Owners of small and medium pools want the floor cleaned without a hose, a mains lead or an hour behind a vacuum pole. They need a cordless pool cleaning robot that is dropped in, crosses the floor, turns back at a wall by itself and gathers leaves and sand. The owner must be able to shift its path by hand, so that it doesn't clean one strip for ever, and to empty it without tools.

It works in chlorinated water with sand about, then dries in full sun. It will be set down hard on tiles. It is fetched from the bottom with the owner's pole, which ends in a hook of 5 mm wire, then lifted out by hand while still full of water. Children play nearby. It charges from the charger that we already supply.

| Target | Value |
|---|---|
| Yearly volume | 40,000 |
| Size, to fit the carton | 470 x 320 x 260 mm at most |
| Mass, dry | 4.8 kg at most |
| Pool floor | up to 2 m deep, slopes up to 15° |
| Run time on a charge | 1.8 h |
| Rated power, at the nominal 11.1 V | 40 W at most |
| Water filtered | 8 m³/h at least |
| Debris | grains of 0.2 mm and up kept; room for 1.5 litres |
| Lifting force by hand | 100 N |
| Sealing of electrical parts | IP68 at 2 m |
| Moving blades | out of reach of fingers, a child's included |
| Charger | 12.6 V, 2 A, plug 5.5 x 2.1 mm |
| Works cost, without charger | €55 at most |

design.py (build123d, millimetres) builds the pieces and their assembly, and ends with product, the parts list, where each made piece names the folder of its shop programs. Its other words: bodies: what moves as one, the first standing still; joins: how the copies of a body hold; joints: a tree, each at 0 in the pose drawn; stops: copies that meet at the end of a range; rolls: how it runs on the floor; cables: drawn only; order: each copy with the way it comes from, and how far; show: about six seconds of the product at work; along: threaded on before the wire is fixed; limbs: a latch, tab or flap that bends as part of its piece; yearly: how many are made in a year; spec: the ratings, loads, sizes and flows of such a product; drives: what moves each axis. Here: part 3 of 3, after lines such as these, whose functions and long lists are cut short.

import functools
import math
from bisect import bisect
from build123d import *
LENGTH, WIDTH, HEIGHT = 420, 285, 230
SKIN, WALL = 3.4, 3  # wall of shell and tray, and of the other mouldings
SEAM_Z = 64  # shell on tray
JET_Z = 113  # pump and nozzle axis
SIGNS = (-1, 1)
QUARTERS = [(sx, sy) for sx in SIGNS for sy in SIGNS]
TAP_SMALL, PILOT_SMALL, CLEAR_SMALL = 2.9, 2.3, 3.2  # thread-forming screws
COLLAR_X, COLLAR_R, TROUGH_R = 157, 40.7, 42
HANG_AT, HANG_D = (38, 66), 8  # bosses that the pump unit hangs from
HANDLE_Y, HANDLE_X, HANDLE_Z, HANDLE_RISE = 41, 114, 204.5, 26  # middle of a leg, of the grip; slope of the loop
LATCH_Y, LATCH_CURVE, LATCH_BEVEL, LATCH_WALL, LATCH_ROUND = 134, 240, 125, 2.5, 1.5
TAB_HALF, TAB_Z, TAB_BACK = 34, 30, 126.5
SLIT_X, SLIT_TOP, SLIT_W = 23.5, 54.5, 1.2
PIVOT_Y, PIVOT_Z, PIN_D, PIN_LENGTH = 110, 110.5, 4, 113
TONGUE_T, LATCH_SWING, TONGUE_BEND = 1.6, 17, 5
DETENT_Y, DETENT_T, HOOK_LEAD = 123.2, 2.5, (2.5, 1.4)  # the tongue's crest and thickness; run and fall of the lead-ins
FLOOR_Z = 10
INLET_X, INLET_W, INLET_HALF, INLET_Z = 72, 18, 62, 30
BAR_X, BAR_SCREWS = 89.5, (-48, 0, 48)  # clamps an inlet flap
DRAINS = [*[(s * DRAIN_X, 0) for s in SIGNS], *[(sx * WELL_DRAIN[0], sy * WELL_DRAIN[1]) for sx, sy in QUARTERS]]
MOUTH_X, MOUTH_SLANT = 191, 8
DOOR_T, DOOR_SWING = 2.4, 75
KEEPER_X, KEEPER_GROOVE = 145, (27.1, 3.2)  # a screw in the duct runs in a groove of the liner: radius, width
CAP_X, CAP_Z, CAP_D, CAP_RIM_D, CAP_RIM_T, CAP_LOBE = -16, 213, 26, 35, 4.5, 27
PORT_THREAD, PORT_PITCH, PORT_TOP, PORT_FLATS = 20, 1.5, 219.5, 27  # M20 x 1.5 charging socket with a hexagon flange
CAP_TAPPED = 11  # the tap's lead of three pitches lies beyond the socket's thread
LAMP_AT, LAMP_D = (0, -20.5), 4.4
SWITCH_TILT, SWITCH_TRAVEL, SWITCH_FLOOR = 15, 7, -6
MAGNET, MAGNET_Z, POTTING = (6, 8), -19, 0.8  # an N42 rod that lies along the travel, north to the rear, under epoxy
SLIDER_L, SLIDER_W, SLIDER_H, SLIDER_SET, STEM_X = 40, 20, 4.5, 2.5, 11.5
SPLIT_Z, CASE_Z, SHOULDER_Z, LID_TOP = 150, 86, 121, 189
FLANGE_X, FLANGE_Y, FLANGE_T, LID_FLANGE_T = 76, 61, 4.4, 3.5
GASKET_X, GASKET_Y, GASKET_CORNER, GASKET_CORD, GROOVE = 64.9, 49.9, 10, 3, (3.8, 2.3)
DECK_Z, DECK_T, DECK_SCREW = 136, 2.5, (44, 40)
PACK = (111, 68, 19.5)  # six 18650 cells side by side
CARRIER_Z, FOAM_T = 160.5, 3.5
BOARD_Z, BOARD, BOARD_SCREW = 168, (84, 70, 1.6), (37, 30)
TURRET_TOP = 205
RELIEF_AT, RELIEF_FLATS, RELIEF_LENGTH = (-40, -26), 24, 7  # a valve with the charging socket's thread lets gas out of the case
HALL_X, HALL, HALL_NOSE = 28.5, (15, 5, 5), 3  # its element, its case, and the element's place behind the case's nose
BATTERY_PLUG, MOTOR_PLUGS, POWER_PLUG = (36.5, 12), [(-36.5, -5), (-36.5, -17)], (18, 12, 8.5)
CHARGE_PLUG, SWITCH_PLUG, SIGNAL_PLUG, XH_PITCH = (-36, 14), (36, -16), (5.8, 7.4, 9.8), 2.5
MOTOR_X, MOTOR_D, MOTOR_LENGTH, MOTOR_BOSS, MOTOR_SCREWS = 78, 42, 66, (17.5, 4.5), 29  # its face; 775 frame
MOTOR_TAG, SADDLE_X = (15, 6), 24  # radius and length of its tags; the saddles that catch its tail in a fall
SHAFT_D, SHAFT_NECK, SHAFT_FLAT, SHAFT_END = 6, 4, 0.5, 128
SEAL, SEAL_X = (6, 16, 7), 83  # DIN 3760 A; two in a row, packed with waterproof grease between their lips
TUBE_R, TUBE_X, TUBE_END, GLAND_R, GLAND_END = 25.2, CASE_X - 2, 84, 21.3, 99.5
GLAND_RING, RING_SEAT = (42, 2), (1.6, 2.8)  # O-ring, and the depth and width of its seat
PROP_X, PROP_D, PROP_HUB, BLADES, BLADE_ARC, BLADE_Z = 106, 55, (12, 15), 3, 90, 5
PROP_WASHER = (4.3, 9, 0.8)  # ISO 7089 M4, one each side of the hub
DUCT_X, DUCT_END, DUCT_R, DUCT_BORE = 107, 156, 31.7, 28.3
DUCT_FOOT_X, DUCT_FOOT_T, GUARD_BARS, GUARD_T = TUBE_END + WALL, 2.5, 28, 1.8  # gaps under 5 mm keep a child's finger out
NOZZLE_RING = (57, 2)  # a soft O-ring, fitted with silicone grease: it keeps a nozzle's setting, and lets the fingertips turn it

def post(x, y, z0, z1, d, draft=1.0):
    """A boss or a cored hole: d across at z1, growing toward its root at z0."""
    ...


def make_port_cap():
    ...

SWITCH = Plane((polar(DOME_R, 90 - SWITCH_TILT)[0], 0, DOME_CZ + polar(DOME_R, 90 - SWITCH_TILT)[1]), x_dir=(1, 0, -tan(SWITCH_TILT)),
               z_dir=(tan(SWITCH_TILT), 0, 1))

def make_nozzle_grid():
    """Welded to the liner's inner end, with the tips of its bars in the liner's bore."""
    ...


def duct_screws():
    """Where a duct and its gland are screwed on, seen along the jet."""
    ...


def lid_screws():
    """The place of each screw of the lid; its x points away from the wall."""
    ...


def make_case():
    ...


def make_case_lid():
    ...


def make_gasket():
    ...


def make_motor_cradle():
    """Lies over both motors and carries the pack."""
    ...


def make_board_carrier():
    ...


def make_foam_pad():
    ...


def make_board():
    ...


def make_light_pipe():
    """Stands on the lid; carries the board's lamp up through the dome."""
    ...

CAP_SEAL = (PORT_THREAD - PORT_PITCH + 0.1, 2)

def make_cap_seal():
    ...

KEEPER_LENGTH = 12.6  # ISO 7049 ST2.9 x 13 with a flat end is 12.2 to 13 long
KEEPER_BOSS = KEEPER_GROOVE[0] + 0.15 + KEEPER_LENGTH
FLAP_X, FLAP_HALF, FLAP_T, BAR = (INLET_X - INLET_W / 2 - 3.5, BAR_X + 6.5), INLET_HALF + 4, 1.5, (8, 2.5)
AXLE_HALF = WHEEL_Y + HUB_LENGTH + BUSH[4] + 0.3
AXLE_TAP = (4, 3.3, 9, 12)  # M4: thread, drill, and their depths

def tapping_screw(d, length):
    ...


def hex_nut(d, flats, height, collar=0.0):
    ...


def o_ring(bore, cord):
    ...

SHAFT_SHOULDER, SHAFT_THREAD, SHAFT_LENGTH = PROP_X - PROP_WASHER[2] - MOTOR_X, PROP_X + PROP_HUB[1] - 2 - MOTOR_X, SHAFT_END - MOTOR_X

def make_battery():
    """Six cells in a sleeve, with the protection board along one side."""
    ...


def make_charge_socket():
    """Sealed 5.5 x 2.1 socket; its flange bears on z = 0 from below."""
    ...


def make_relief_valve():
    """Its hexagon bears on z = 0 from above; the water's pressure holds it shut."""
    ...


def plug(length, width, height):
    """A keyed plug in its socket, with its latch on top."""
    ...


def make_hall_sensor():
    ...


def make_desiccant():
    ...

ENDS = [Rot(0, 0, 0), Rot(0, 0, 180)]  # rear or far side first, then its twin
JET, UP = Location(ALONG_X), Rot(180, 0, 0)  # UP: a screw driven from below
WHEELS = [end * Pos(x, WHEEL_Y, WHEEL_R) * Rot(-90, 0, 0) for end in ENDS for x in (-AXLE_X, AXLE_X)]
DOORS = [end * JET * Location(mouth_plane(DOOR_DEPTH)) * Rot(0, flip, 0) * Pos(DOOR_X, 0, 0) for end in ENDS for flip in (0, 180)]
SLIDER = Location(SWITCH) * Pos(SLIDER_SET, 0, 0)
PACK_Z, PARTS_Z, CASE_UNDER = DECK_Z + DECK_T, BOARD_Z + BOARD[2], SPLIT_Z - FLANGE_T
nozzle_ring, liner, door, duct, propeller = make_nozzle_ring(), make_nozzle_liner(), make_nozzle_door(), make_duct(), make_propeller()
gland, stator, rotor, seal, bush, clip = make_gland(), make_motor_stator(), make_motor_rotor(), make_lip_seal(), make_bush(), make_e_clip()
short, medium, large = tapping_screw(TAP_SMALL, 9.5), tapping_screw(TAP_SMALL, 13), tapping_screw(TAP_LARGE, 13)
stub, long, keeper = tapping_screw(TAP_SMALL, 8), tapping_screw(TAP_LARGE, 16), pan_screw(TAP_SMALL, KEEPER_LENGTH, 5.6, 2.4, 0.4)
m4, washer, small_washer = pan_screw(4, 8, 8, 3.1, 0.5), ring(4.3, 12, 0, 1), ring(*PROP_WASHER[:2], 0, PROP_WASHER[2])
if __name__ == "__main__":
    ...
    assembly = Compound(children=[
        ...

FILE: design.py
        SLIDER * Pos(0, 0, SWITCH_FLOOR - 2.6) * o_ring(6, 1.5),  # Slider O-ring-1
        SLIDER * Pos(-MAGNET[1] / 2, 0, MAGNET_Z + MAGNET[0] / 2) * Rot(0, 90, 0) * post(0, 0, 0, MAGNET[1], MAGNET[0], 0),  # Magnet-1
        *[SLIDER * Pos(s * STEM_X, 0, SWITCH_FLOOR - 4.6) * UP * short for s in SIGNS],  # Slider screw
        make_case(),  # Case-1
        Pos(0, 0, SPLIT_Z - GROOVE[1] / 2) * make_gasket(),  # Gasket-1
        make_case_lid(),  # Case lid-1
        *[place * Pos(0, 0, SPLIT_Z + LID_FLANGE_T) * medium for place in lid_screws()],  # Lid screw
        *[Pos(sx * HANG_AT[0], sy * HANG_AT[1], CASE_UNDER) * UP * large for sx, sy in QUARTERS],  # Unit screw
        *[end * JET * gland for end in ENDS],  # Gland
        *[end * JET * Pos(0, 0, TUBE_END - RING_SEAT[1] / 2) * o_ring(*GLAND_RING) for end in ENDS],  # Gland O-ring
        *[end * JET * Pos(0, 0, SEAL_X + k * SEAL[2]) * seal for end in ENDS for k in (0, 1)],  # Lip seal
        *[end * JET * Pos(0, 0, MOTOR_X) * stator for end in ENDS],  # Motor stator
        *[end * JET * Pos(0, 0, MOTOR_X) * rotor for end in ENDS],  # Motor rotor
        *[end * JET * Pos(s * MOTOR_SCREWS / 2, 0, MOTOR_X + WALL) * m4 for end in ENDS for s in SIGNS],  # Motor screw
        make_motor_cradle(),  # Motor cradle-1
        *[end * JET * duct for end in ENDS],  # Duct
        *[end * JET * Pos(x, y, DUCT_FOOT_X + DUCT_FOOT_T) * tapping_screw(TAP_SMALL, 16) for end in ENDS for x, y in duct_screws()],  # Duct screw
        *[end * JET * Pos(0, 0, PROP_X - PROP_WASHER[2]) * small_washer for end in ENDS],  # Thrust washer
        *[end * JET * Pos(0, 0, PROP_X) * propeller for end in ENDS],  # Propeller
        *[end * JET * Pos(0, 0, PROP_X + PROP_HUB[1]) * small_washer for end in ENDS],  # Propeller washer
        *[end * JET * Pos(0, 0, PROP_X + PROP_HUB[1] + PROP_WASHER[2]) * hex_nut(SHAFT_NECK, 7, 3.2, 1.8) for end in ENDS],  # Propeller nut
        Pos(0, 0, PACK_Z) * make_battery(),  # Battery-1
        Pos(0, 0, CARRIER_Z - FOAM_T) * make_foam_pad(),  # Foam pad-1
        make_board_carrier(),  # Board carrier-1
        *[Pos(sx * DECK_SCREW[0], sy * DECK_SCREW[1], PACK_Z + DECK_T) * medium for sx, sy in QUARTERS],  # Deck screw
        Pos(0, 0, BOARD_Z) * make_board(),  # Board-1
        *[Pos(sx * BOARD_SCREW[0], sy * BOARD_SCREW[1], PARTS_Z) * stub for sx, sy in QUARTERS],  # Board screw
        Pos(*BATTERY_PLUG, PARTS_Z) * plug(*POWER_PLUG),  # Battery plug-1
        *[Pos(*at, PARTS_Z) * plug(POWER_PLUG[0], POWER_PLUG[1] - 4, POWER_PLUG[2]) for at in MOTOR_PLUGS],  # Motor plug
        Pos(*CHARGE_PLUG, PARTS_Z) * plug(*SIGNAL_PLUG),  # Charge plug-1
        Pos(*SWITCH_PLUG, PARTS_Z) * plug(SIGNAL_PLUG[0], SIGNAL_PLUG[1] + XH_PITCH, SIGNAL_PLUG[2]),  # Switch plug-1
        Pos(HALL_X, 0, LID_TOP - WALL) * make_hall_sensor(),  # Hall sensor-1
        Pos(0, 37, SHOULDER_Z + WALL) * make_desiccant(),  # Desiccant-1
        Pos(*LAMP_AT, LID_TOP) * make_light_pipe(),  # Light pipe-1
        Pos(CAP_X, 0, TURRET_TOP - WALL) * make_charge_socket(),  # Charge socket-1
        Pos(CAP_X, 0, TURRET_TOP - WALL - 0.78) * o_ring(PORT_THREAD, 2),  # Socket O-ring-1
        Pos(CAP_X, 0, TURRET_TOP) * hex_nut(PORT_THREAD, 24, 3.5),  # Socket nut-1
        Pos(*RELIEF_AT, LID_TOP) * make_relief_valve(),  # Relief valve-1
        Pos(*RELIEF_AT, LID_TOP - WALL) * UP * hex_nut(PORT_THREAD, 24, 3.5),  # Relief nut-1
        Pos(CAP_X, 0, CAP_Z) * make_port_cap(),  # Port cap-1
        Pos(CAP_X, 0, HEIGHT - 3.6 - CAP_SEAL[1]) * make_cap_seal(),  # Cap seal-1
        *[end * JET * nozzle_ring for end in ENDS],  # Nozzle ring
        *[end * JET * liner for end in ENDS],  # Nozzle liner
        *[end * JET * make_nozzle_grid() for end in ENDS],  # Nozzle grid
        *[place * door for place in DOORS],  # Nozzle door
        *[end * JET * Pos(0, 0, DUCT_END - 1.6) * o_ring(*NOZZLE_RING) for end in ENDS],  # Nozzle O-ring
        *[end * Pos(KEEPER_X, 0, JET_Z - KEEPER_BOSS) * UP * keeper for end in ENDS],  # Nozzle screw
    ])


# ======================================================================== product
def copies(name, count, first=1):
    return [f"{name}-{k}" for k in range(first, first + count)]


def made(folder, material, finish, **more):
    return {"folder": folder, "material": material, "finish": finish, **more}


def bought(name, material, finish, **more):
    return {"bought": name, "material": material, "finish": finish, **more}


def steel(name, **more):
    return bought(name, "stainless steel 316", "stainless steel", **more)


def thread(male, d, pitch, start, end):
    return {"male": male, "d": d, "pitch": pitch, "from": list(start), "to": list(end)}


def put(names, way=None, travel=40, **more):
    names = [names] if isinstance(names, str) else names
    return {"put": names, "from": list(way), "travel": travel, **more} if way else {"put": names, **more}


def group(name, steps, way, travel, **more):
    return [{"group": name, "steps": steps}, put("@" + name, way, travel, **more)]


def direction(place, local):
    return list((place * Pos(*local)).position - place.position)


def lead(d, colour, *points):
    """One core inside the sealed unit."""
    return {"d": d, "finish": colour + " plastic", "through": [["shell", list(p[:3]), *([list(p[3:])] if p[3:] else [])] for p in points]}


BLUE, NAVY, BLACK, GREY = "#8cc4f0 plastic", "#121f66 plastic", "#18181a plastic", "#5a5f66 plastic"
MOTOR = ("brushed DC motor 775, 12 V 40 W, 0.1 N m at 3000 rpm, ball bearings, inner fan, "
         "6 mm hard-chromed and ground 316 shaft with an M4 end")  # runs dry, in the case
ABOVE, BELOW = (0, 0, 1), (0, 0, -1)
OUTWARD = {1: (1, 0, 0), 2: (-1, 0, 0)}  # from the rear end, from the front end
SIDEWAYS = {1: (0, 1, 0), 2: (0, 1, 0), 3: (0, -1, 0), 4: (0, -1, 0)}
WHEEL_NAMES = {1: "front right wheel", 2: "rear right wheel", 3: "rear left wheel", 4: "front left wheel"}
END_NAMES, SIDE_NAMES = {1: "rear", 2: "front"}, {1: "right", 2: "left"}
DOOR_NAMES = {1: "rear door A", 2: "rear door B", 3: "front door A", 4: "front door B"}
SWITCH_UP, SWITCH_DOWN = list(SWITCH.z_dir), list(-SWITCH.z_dir)

PIECES = {
    "Shell": made("shell", "ASA", BLUE),
    "Tray": made("tray", "ASA", NAVY),
    "Handle": made("handle", "ASA", BLUE),
    "Window": made("window", "ASA", BLACK),
    "Latch": made("latch", "ASA", BLUE),
    "Latch pin": made("latch_pin", "stainless steel 316", "stainless steel"),
    "Wheel": made("wheel", "ASA", BLACK),
    "Wheel cover": made("wheel_cover", "ABS", "#cfd0d6 paint"),
    "Axle": made("axle", "stainless steel 316", "stainless steel",
                 threads=[thread(False, AXLE_TAP[0], 0.7, (0, 0, s * AXLE_HALF), (0, 0, s * (AXLE_HALF - AXLE_TAP[2]))) for s in SIGNS]),
    "Nozzle ring": made("nozzle_ring", "PC", BLACK),
    "Nozzle grid": made("nozzle_grid", "PC", BLACK),
    "Nozzle liner": made("nozzle_liner", "PC", "#8f96a4 plastic"),
    "Nozzle door": made("nozzle_door", "PC", "#a9afbd plastic"),  # doors and liner are frosted and translucent
    "Port cap": made("port_cap", "ASA", BLACK, threads=[thread(False, PORT_THREAD, PORT_PITCH, (0, 0, 0), (0, 0, CAP_TAPPED))]),
    "Cap seal": made("cap_seal", "silicone", "red rubber"),
    "Switch bezel": made("switch_bezel", "ASA", BLACK),
    "Switch slider": made("switch_slider", "acetal (POM)", BLACK),
    "Magnet carrier": made("magnet_carrier", "ABS", BLACK),
    "Light pipe": made("light_pipe", "PC", "#20242c plastic"),  # smoked and translucent
    "Case": made("case", "PC-ABS V0", GREY),
    "Case lid": made("case_lid", "PC-ABS V0", GREY),
    "Gasket": made("gasket", "silicone", "red rubber"),
    "Gland": made("gland", "PBT-GF30", BLACK),
    "Motor cradle": made("motor_cradle", "PC-ABS V0", BLACK),
    "Board carrier": made("board_carrier", "PC-ABS V0", BLACK),
    "Foam pad": made("foam_pad", "foam", "black foam"),
    "Board": made("board", "FR4", "green plastic"),
    "Propeller": made("propeller", "PP-GF30", "#e8e8e2 plastic"),
    "Duct": made("duct", "ABS", GREY),
    "Filter frame": made("filter_frame", "PP", "#e8ecf2 plastic"),
    "Filter mesh": made("filter_mesh", "fabric", "white fabric"),  # polyester, 180 micron openings
    "Inlet flap": made("inlet_flap", "silicone", "#d8dde4 rubber"),
    "Flap bar": made("flap_bar", "ABS", BLACK),
    "Drain valve": made("drain_valve", "silicone", "#d8dde4 rubber"),
    "Brush": made("brush", "TPE", BLACK),
    "Ballast": made("ballast", "stainless steel 316", "stainless steel"),
    "Motor stator": bought(MOTOR, "mild steel S235", "zinc steel", grams=240,
                           threads=[thread(False, 4, 0.7, (s * MOTOR_SCREWS / 2, 0, 0), (s * MOTOR_SCREWS / 2, 0, -6)) for s in SIGNS]),
    "Motor rotor": steel(MOTOR, grams=150, threads=[thread(True, SHAFT_NECK, 0.7, (0, 0, SHAFT_LENGTH), (0, 0, SHAFT_THREAD))]),
    "Battery": bought("Li-ion battery pack 3S2P 18650, 11.1 V 5800 mAh, with protection board and thermistor", "PVC", "#2a6fd0 plastic", grams=305),
    "Charge socket": bought("sealed DC charging socket 5.5 x 2.1, M20 x 1.5, hexagon flange 27, 24 V 5 A", "PA6-GF30", BLACK, grams=14,
                            threads=[thread(True, PORT_THREAD, PORT_PITCH, (0, 0, PORT_TOP - TURRET_TOP + WALL), (0, 0, 1))]),
    "Socket nut": steel("gland lock nut M20 x 1.5, 24 across flats, stainless A4", grams=6,
                        threads=[thread(False, PORT_THREAD, PORT_PITCH, (0, 0, 0), (0, 0, 3.5))]),
    "Relief valve": bought("one-way pressure relief valve M20 x 1.5, opens at 0.3 bar, IP68, with an O-ring under its hexagon", "PA6-GF30", BLACK,
                           grams=5, threads=[thread(True, PORT_THREAD, PORT_PITCH, (0, 0, -RELIEF_LENGTH), (0, 0, -0.5))]),
    "Relief nut": bought("gland lock nut M20 x 1.5, 24 across flats, polyamide", "PA6-GF30", BLACK, grams=1.5,
                         threads=[thread(False, PORT_THREAD, PORT_PITCH, (0, 0, 0), (0, 0, 3.5))]),
    "Hall sensor": bought("Hall-effect latch in a moulded case 15 x 5 x 5, 2 mT, 3.3 V, push-pull, three leads", "PA6", BLACK, grams=1),
    "Battery plug": bought("JST VH connector, 3 poles, 10 A, side entry", "PA6", "white plastic", grams=2),
    "Motor plug": bought("JST VH connector, 2 poles, 10 A, side entry", "PA6", "white plastic", grams=1.5),
    "Charge plug": bought("JST XH connector, 2 poles, 3 A", "PA6", "white plastic", grams=0.5),
    "Switch plug": bought("JST XH connector, 3 poles, 3 A", "PA6", "white plastic", grams=0.6),
    "Desiccant": bought("silica gel sachet 3 g", "fabric", "white fabric", grams=3),
    "Magnet": {"bought": "MAGNET 6x8"},
    "Strainer": bought("filter washer G1, 30 x 21 x 2.5, with a cone of 80 mesh stainless gauze", "rubber EPDM", "black rubber", grams=2),
    "Lip seal": bought("rotary shaft seal 6 x 16 x 7, type A, nbr, stainless spring", "rubber NBR", "black rubber", grams=2.7),
    "Wheel bush": bought("flanged plain bush 8 x 10 x 10, flange 15, plastic", "acetal (POM)", "white plastic", grams=0.55),
    "Slider O-ring": bought("ORING 6x1.5", "rubber EPDM", "black rubber"),
    "Socket O-ring": bought("ORING 20x2", "rubber EPDM", "black rubber"),
    "Gland O-ring": bought("ORING 42x2", "rubber EPDM", "black rubber"),
    "Nozzle O-ring": bought("O-ring 57 x 2, EPDM, 50 Shore A, with silicone grease", "rubber EPDM", "black rubber", grams=0.7),
    "Axle clip": steel("DIN6799 6"),
    **{name: steel("ISO7089 M4") for name in ("Thrust washer", "Propeller washer")},
    "Propeller nut": steel("ISO10511 M4"),
    **{name: steel("large washer ISO7093 M4, 12 x 1, stainless A4", grams=0.8) for name in ("Wheel washer", "Pivot washer")},
    "Wheel screw": steel("ISO7045 M4x8"),  # wheel and motor screws go in with medium thread locker
    "Motor screw": steel("sealing pan head screw M4 x 8 with an O-ring under its head, stainless A4", grams=1.7,
                         threads=[thread(True, 4, 0.7, (0, 0, 0), (0, 0, -8))]),
    "Nozzle screw": steel("pan head tapping screw ISO7049 ST2.9 x 13 F, flat end, stainless A4", grams=0.7,
                          threads=[thread(True, TAP_SMALL, -1.1, (0, 0, 0), (0, 0, -KEEPER_LENGTH))]),
    "Board screw": steel("TAPPING 2.9x8"),
    **{name + " screw": steel("TAPPING 2.9x9.5") for name in ("Brush", "Slider")},
    **{name + " screw": steel("TAPPING 2.9x13") for name in ("Flap", "Lid", "Deck")},
    "Duct screw": steel("TAPPING 2.9x16"),
    **{name + " screw": steel("TAPPING 3.5x13") for name in ("Pivot", "Unit", "Ballast")},
    "Handle screw": steel("TAPPING 3.5x16"),
}

PLUGS = ["Battery plug-1", *copies("Motor plug", 2), "Charge plug-1", "Switch plug-1"]
PROPELLER_SET = ("Thrust washer", "Propeller", "Propeller washer", "Propeller nut")
BODIES = {
    "tray": ["Tray-1"],
    "shell": ["Shell-1", "Handle-1", "Switch bezel-1", "Case-1", "Gasket-1", "Case lid-1", "Motor cradle-1", "Battery-1", "Foam pad-1",
              "Board carrier-1", "Board-1", "Hall sensor-1", "Desiccant-1", "Light pipe-1", "Charge socket-1", "Socket O-ring-1", "Socket nut-1",
              "Relief valve-1", "Relief nut-1", *PLUGS,
              *[c for name in ("Window", "Latch pin", "Gland", "Gland O-ring", "Motor stator", "Duct", "Nozzle screw") for c in copies(name, 2)],
              *[c for name in ("Handle screw", "Pivot washer", "Pivot screw", "Unit screw", "Lip seal", "Motor screw", "Deck screw", "Board screw")
                for c in copies(name, 4)], *copies("Duct screw", 8), *copies("Lid screw", 12)],
    **{f"{name} rotor": [f"{piece}-{k}" for piece in ("Motor rotor", *PROPELLER_SET)] for k, name in END_NAMES.items()},
    "slider": ["Switch slider-1", "Magnet carrier-1", "Slider O-ring-1", "Magnet-1", *copies("Slider screw", 2)],
    "cap": ["Port cap-1", "Cap seal-1"],
    **{name: [f"Wheel-{k}", f"Wheel cover-{k}", *copies("Wheel bush", 2, 2 * k - 1)] for k, name in WHEEL_NAMES.items()},
    **{f"{name} latch": [f"Latch-{k}"] for k, name in SIDE_NAMES.items()},
    **{f"{name} nozzle": [f"Nozzle ring-{k}", f"Nozzle liner-{k}", f"Nozzle grid-{k}", f"Nozzle O-ring-{k}"] for k, name in END_NAMES.items()},
    **{name: [f"Nozzle door-{k}"] for k, name in DOOR_NAMES.items()},
}

JOINS = [
    ["Filter frame-1", "Filter mesh-1", "overmould"], ["Filter frame-1", "Tray-1", "rests"],
    ["Switch bezel-1", "Shell-1", "glue"], ["Magnet-1", "Magnet carrier-1", "glue"], ["Cap seal-1", "Port cap-1", "press"],
    ["Light pipe-1", "Case lid-1", "glue"], ["Hall sensor-1", "Case lid-1", "glue"], ["Foam pad-1", "Board carrier-1", "glue"],
    ["Desiccant-1", "Case-1", "glue"],  # by double-sided tape
    *[[name, "Board-1", "solder"] for name in PLUGS],
    *[join for k in (1, 2) for join in (
        [f"Window-{k}", "Shell-1", "glue"], [f"Nozzle liner-{k}", f"Nozzle ring-{k}", "weld"],
        [f"Nozzle grid-{k}", f"Nozzle liner-{k}", "weld"],
        [f"Nozzle O-ring-{k}", f"Nozzle liner-{k}", "press"], [f"Gland O-ring-{k}", f"Gland-{k}", "press"],  # stretched on
        *[[name, f"Gland-{k}", "press"] for name in copies("Lip seal", 2, 2 * k - 1)])],
    *[[name, "Tray-1", "snap"] for name in copies("Drain valve", len(DRAINS))],
    *[[name, "Tray-1", "press"] for name in copies("Strainer", 4)],
    *[join for k in WHEEL_NAMES for join in (
        [f"Wheel cover-{k}", f"Wheel-{k}", "snap"], [f"Axle clip-{k}", f"Axle-{1 if k in (1, 4) else 2}", "snap"],
        *[[name, f"Wheel-{k}", "press"] for name in copies("Wheel bush", 2, 2 * k - 1)])],  # their flanges lie between boss and washer
]

UNLATCHED = {f"{side} latch": LATCH_SWING for side in SIDE_NAMES.values()}
JOINTS = [
    {"name": "lift", "type": "slide", "on": "tray", "moves": "shell", "at": [0, 0, SEAM_Z], "axis": [0, 0, 1], "range": [0, 60], "comes_out": True,
     "lifts_off": True, "after": UNLATCHED},
    *[{"name": f"{name} pump", "type": "hinge", "on": "shell", "moves": f"{name} rotor", "at": direction(ENDS[k - 1], (MOTOR_X, 0, JET_Z)),
       "axis": list(OUTWARD[k])} for k, name in END_NAMES.items()],
    {"name": "switch", "type": "slide", "on": "shell", "moves": "slider", "at": list(SLIDER.position), "axis": list(-SWITCH.x_dir),
     "range": [0, SWITCH_TRAVEL], "holds_by": ["Slider O-ring-1", "Switch bezel-1"]},
    {"name": "cap", "type": "screw", "on": "shell", "moves": "cap", "at": [CAP_X, 0, CAP_Z], "axis": [0, 0, 1], "pitch": PORT_PITCH,
     "range": [0, 360 * (PORT_TOP - CAP_Z) / PORT_PITCH], "comes_out": True},
    *[{"name": name, "type": "hinge", "on": "tray", "moves": name, "at": list(WHEELS[k - 1].position), "axis": [0, 1, 0]}
      for k, name in WHEEL_NAMES.items()],
    *[{"name": f"{name} latch", "type": "hinge", "on": "shell", "moves": f"{name} latch", "at": direction(ENDS[k - 1], (0, PIVOT_Y, PIVOT_Z)),
       "axis": list(OUTWARD[k]), "range": [0, LATCH_SWING], "after": {f"{name} tongue": TONGUE_BEND},
       "holds_by": [f"{name} tongue", "Tray-1"]} for k, name in SIDE_NAMES.items()],
    *[{"name": f"{name} nozzle", "type": "hinge", "on": "shell", "moves": f"{name} nozzle", "at": direction(ENDS[k - 1], (COLLAR_X, 0, JET_Z)),
       "axis": list(OUTWARD[k]), "holds_by": [f"Nozzle O-ring-{k}", f"Duct-{k}"]} for k, name in END_NAMES.items()],
    *[{"name": name, "type": "hinge", "on": f"{END_NAMES[(k + 1) // 2]} nozzle", "moves": name, "at": list(DOORS[k - 1].position),
       "axis": direction(DOORS[k - 1], (0, 1 if k % 2 else -1, 0)),
       "range": [0, DOOR_SWING], "holds_by": "load"} for k, name in DOOR_NAMES.items()],
]

FLAP_ROOT, FLAP_SWING = BAR_X - BAR[0] / 2 - 2, 50
LIMBS = [
    *[{"name": f"{name} tongue", "of": f"Latch-{k}",
       "box": [[0.3 - SLIT_X, DETENT_Y - HOOK_LEAD[0] - 1, TAB_Z - 1], [SLIT_X - 0.3, LATCH_Y + 1, SLIT_TOP - 0.3]],
       "at": direction(ENDS[k - 1], (0, LATCH_Y - TONGUE_T / 2, SLIT_TOP - 0.3)), "axis": list(OUTWARD[k]), "range": [0, TONGUE_BEND]}
      for k, name in SIDE_NAMES.items()],
    *[{"name": f"{name} inlet", "of": f"Inlet flap-{k}", "box": [[FLAP_X[0] - 1, -FLAP_HALF - 1, -1], [FLAP_ROOT, FLAP_HALF + 1, FLAP_T + 1]],
       "at": direction(ENDS[k - 1], (FLAP_ROOT, 0, INLET_Z + FLAP_T / 2)), "axis": direction(ENDS[k - 1], (0, 1, 0)), "range": [0, FLAP_SWING]}
      for k, name in END_NAMES.items()],
]

# Supply: the pack, 11.1 V (12.6 V full), 3.1 A running and 8 A at start, comes to the board by the battery plug and a 10 A fuse.
# 11.1 V rail: a low-side MOSFET with a freewheel diode drives each motor, by its motor plug and a pair of 18 AWG leads; a shunt
# reports the current, and the controller pulses the start to hold it to 8 A. The motor's fan carries its 9 W of heat to the wet walls.
# Stop: the Hall latch, by the switch plug, switches the gate driver's supply, so that no motor can run with the slider at off.
# 3.3 V rail, 15 mA: a regulator that pack or charger feeds at all times supplies the controller, sensors, lamps and buzzer;
# at off they sleep, on 0.2 mA. The case is kept shut: the buzzer is heard through its lid.
# Charging: 12.6 V, 2 A from the socket by the charge plug, a 3 A fuse and two MOSFETs back to back, which keep the socket's pin dead.
# The controller closes them only with the pack at 0 to 45 C and under 13 V at the socket, shows a red lamp, and runs no motor.
# Sensors: the pack's thermistor shares the battery plug; an accelerometer on the board feels the bump of a wall, on which the
# pumps change over; dry running and stall are read from the current.
# Leaks: a humidity sensor on the board. Above 90 % the controller stops the pumps and keeps the charging MOSFETs open.
WIRE_Z = PARTS_Z + 4
CABLES = [
    *[lead(d, colour, (x, PACK[1] / 2 + 3, PACK_Z + PACK[2] - 2.5, 0, 0.6, 1), (x + 1, 42 - k * 0.8, 166, 0.2, 0, 1),
           (x + 18, 40 - k, 176 + k, 1, 0, 0), (56.5 - k * 0.25, 27, 176 + k, 0, -1, 0),
           (BATTERY_PLUG[0] + POWER_PLUG[0] / 2, BATTERY_PLUG[1] + 4 - 2 * k, WIRE_Z, -1, 0, 0))
      for k, x, d, colour in ((0, 22, 2, "red"), (2, 18, 2, "black"), (4, 14, 1.2, "yellow"))],
    *[lead(2, colour, (end * (MOTOR_X - MOTOR_LENGTH - 3.5), s * MOTOR_TAG[0], JET_Z + 2.4, 0, 0, 1), *[(end * 8.5, 3, 130, 0, -1, 0)] * (s > 0),
           (end * (7 + 1.5 * s), -29, 129 + s, 0, -1, 0), (end * (7 + 1.5 * s), -41, 141, 0, 0, 1), (end * (7 + 1.5 * s), -41, 165, 0, 0, 1),
           (-22, -41, z, -1, 0, 0), (-42, -41, z, -1, 0, 0), (-56, y - 12, z, 0, 1, 0), (MOTOR_PLUGS[0][0] - POWER_PLUG[0] / 2, y, WIRE_Z, 1, 0, 0))
      for end, s, colour, y, z in ((-1, 1, "black", MOTOR_PLUGS[1][1] - 2, 174), (-1, -1, "red", MOTOR_PLUGS[1][1] + 2, 176.2),
                                   (1, -1, "black", MOTOR_PLUGS[0][1] - 2, 178.4), (1, 1, "red", MOTOR_PLUGS[0][1] + 2, 180.6))],
    # the socket's and the Hall latch's leads lie in loops, so that the lid lifts far enough to unplug them
    *[lead(1.2, colour, (CAP_X, s * 3, TURRET_TOP - WALL - 15, -0.3 * s, 0.6, -0.8), (CAP_X - 2 * s, 18, 181, 0, 1, 0),
           (-32, 34 - 1.5 * s, 181, -1, 0, 0),
           (-53 + s, 24, 182, 0, -1, 0), (CHARGE_PLUG[0] - 5.5, CHARGE_PLUG[1] + s * 1.25, 184.5, 1, 0, 0),
           (CHARGE_PLUG[0], CHARGE_PLUG[1] + s * 1.25, PARTS_Z + SIGNAL_PLUG[2], 0, 0, -1)) for s, colour in ((1, "red"), (-1, "black"))],
    *[lead(1, colour, (HALL_X - HALL_NOSE + HALL[0], 1.2 * s, LID_TOP - WALL - HALL[2] / 2, 1, 0, 0), (54 + 1.2 * s, -14, 182, 0, -1, 0),
           (38, -32 - 1.2 * s, 181, -1, 0, 0), (22 - 1.2 * s, -23, 182, 0, 1, 0), (SWITCH_PLUG[0] - 5, SWITCH_PLUG[1] + s * XH_PITCH, 184, 1, 0, 0),
           (SWITCH_PLUG[0], SWITCH_PLUG[1] + s * XH_PITCH, PARTS_Z + SIGNAL_PLUG[2], 0, 0, -1))
      for s, colour in ((1, "red"), (0, "white"), (-1, "black"))],
]


def pump_steps(k):
    """Seals and motor go into a gland from its dry side; the shaft passes the lips from behind, neck first."""
    inward = OUTWARD[3 - k]
    return [put(f"Gland-{k}"), put(f"Lip seal-{2 * k}", inward), put(f"Lip seal-{2 * k - 1}", inward),
            put([f"Motor stator-{k}", f"Motor rotor-{k}"], inward, 60), put(copies("Motor screw", 2, 2 * k - 1), OUTWARD[k], 60),
            put(f"Gland O-ring-{k}", inward, 90)]


LID_STEPS = [put("Case lid-1"), *group("socket", [put("Charge socket-1"), put("Socket O-ring-1", ABOVE)], BELOW, 80), put("Socket nut-1", ABOVE),
             put("Relief valve-1", ABOVE), put("Relief nut-1", BELOW), put("Light pipe-1", ABOVE), put("Hall sensor-1", BELOW)]
UNIT_STEPS = [
    put("Case-1"),
    *[step for k, way in OUTWARD.items() for step in (
        *group(f"pump {k}", pump_steps(k), way, 90), put(f"Duct-{k}", way, 60), put(copies("Duct screw", 4, 4 * k - 3), way, 100),
        *[put(f"{name}-{k}", way, 80) for name in PROPELLER_SET])],
    put("Desiccant-1", ABOVE), put("Motor cradle-1", ABOVE, 50),
    put("Battery-1", ABOVE), *group("carrier", [put("Board carrier-1"), put("Foam pad-1", BELOW)], ABOVE, 50),
    put(copies("Deck screw", 4), ABOVE, 50),
    *group("board", [put("Board-1"), put(PLUGS, ABOVE)], ABOVE, 30),  # the leads are plugged in last, the pack's as the lid goes on
    put(copies("Board screw", 4), ABOVE),
    put("Gasket-1", ABOVE), *group("lid", LID_STEPS, ABOVE, 60), put(copies("Lid screw", 12), ABOVE, 80),
]
SWITCH_STEPS = [put("Switch bezel-1"), put("Switch slider-1", SWITCH_UP),
                *group("magnet", [put("Magnet carrier-1"), put("Magnet-1", SWITCH_DOWN), put("Slider O-ring-1", SWITCH_UP)], SWITCH_DOWN, 30),
                put(copies("Slider screw", 2), SWITCH_DOWN)]

TRAY_STEPS = [
    put("Tray-1"), put(copies("Drain valve", len(DRAINS)), BELOW), put("Brush-1", BELOW), put(copies("Brush screw", 3), BELOW),
    *[put(copies(name, count), ABOVE, 70)
      for name, count in (("Strainer", 4), ("Inlet flap", 2), ("Flap bar", 2), ("Flap screw", 6), ("Ballast", 2), ("Ballast screw", 4))],
    put(copies("Axle", 2), SIDEWAYS[1], 280), put(copies("Axle clip", 4), BELOW, 12),
    *[step for k, way in SIDEWAYS.items() for step in (
        *group(f"wheel {k}", [put(f"Wheel-{k}"), put(f"Wheel bush-{2 * k - 1}", [-v for v in way]), put(f"Wheel bush-{2 * k}", way)], way, 50),
        *[put(f"{name}-{k}", way) for name in ("Wheel washer", "Wheel screw", "Wheel cover")])],
    *group("filter", [put("Filter mesh-1"), put("Filter frame-1", ABOVE)], ABOVE, 40),  # the frame is moulded onto its mesh
]
ORDER = [
    put("Shell-1"), put(copies("Window", 2), ABOVE), put("Handle-1", ABOVE), put(copies("Handle screw", 4), BELOW, 140),
    *group("switch", SWITCH_STEPS, ABOVE, 40),
    *[step for k in SIDE_NAMES for step in group(f"latch {k}", [put(f"Latch-{k}"), put(f"Latch pin-{k}", OUTWARD[1], 120)], BELOW, 80)],
    put(copies("Pivot washer", 4), BELOW, 90), put(copies("Pivot screw", 4), BELOW, 100),
    *group("pump unit", UNIT_STEPS, BELOW, 200), put(copies("Unit screw", 4), BELOW, 110),
    *[step for k, way in OUTWARD.items()
      for step in group(f"nozzle {k}", [put(f"Nozzle liner-{k}"), put(f"Nozzle grid-{k}", OUTWARD[3 - k]),
                                        put(copies("Nozzle door", 2, 2 * k - 1), way), put(f"Nozzle ring-{k}", way, 60),
                                        put(f"Nozzle O-ring-{k}", OUTWARD[3 - k])], way, 80)],
    put(copies("Nozzle screw", 2), BELOW), *group("cap", [put("Port cap-1"), put("Cap seal-1", BELOW)], ABOVE, 30),
    # the tray goes on while both latches are swung open on their pins; they are pressed shut afterwards
    *group("tray", TRAY_STEPS, BELOW, 100),
]


def jet(end, angle):
    return {f"{end} door {leaf}": angle for leaf in "AB"}


product = {
    "name": "Cordless pool cleaning robot",
    "yearly": 40000,
    "pieces": PIECES,
    "bodies": BODIES,
    "joins": JOINS,
    "joints": JOINTS,
    "limbs": LIMBS,
    "stops": [
        *[{"joint": name, "at": at, "between": [f"Nozzle door-{k}", f"{piece}-{(k + 1) // 2}"]} for k, name in DOOR_NAMES.items()
          for at, piece in ((0, "Nozzle liner"), (DOOR_SWING, "Nozzle ring"))],
        *[{"joint": "switch", "at": at, "between": ["Switch slider-1", "Switch bezel-1"]} for at in (0, SWITCH_TRAVEL)],
    ],
    "drives": [{"joint": f"{name} pump", "by": [f"Motor stator-{k}", f"Motor rotor-{k}"], "rated": 0.1, "peak": 0.23, "speed": 18000, "brake": False}
               for k, name in END_NAMES.items()],
    "rolls": {"along": [1, 0, 0], "wheels": [[name, f"Wheel-{k}"] for k, name in WHEEL_NAMES.items()]},
    "cables": CABLES,
    "order": ORDER,
    "show": [
        {"move": {"switch": SWITCH_TRAVEL, "rear nozzle": 150, "front nozzle": -150}, "seconds": 0.9},
        {"light": True, "move": {**jet("rear", DOOR_SWING), "rear inlet": FLAP_SWING, "front inlet": FLAP_SWING, "rear pump": -360}, "seconds": 0.5},
        {"move": {"rear pump": -2520, "roll": -350}, "seconds": 1.8, "steady": True},
        {"move": {**jet("rear", 0), **jet("front", DOOR_SWING), "front pump": -360}, "seconds": 0.5},
        {"move": {"front pump": -2520, "roll": 0}, "seconds": 1.8, "steady": True},
        {"move": {**jet("front", 0), "rear inlet": 0, "front inlet": 0, "switch": 0, "rear nozzle": 0, "front nozzle": 0}, "seconds": 0.8},
    ],
    "spec": {
        "size": [LENGTH, WIDTH, HEIGHT], "grams": 4800, "volts": 11.1, "watts": 40, "ip": 68, "run_hours": 1.8,
        "flows": [{"of": "water", "bar": 0.05, "in": [-s * INLET_X, 0, FLOOR_Z + 5], "out": [s * (MOUTH_X - 1), 8, JET_Z - 8], "bore": 16,
                   "open": {**jet(end, DOOR_SWING), "rear inlet": FLAP_SWING, "front inlet": FLAP_SWING}} for s, end in ((1, "rear"), (-1, "front"))],
        "loads": [{"on": "Handle-1", "newtons": 100, "way": [0, 0, 1], "at": [HANDLE_X, 0, HANDLE_Z]}],  # lifted out full of water
    },
}
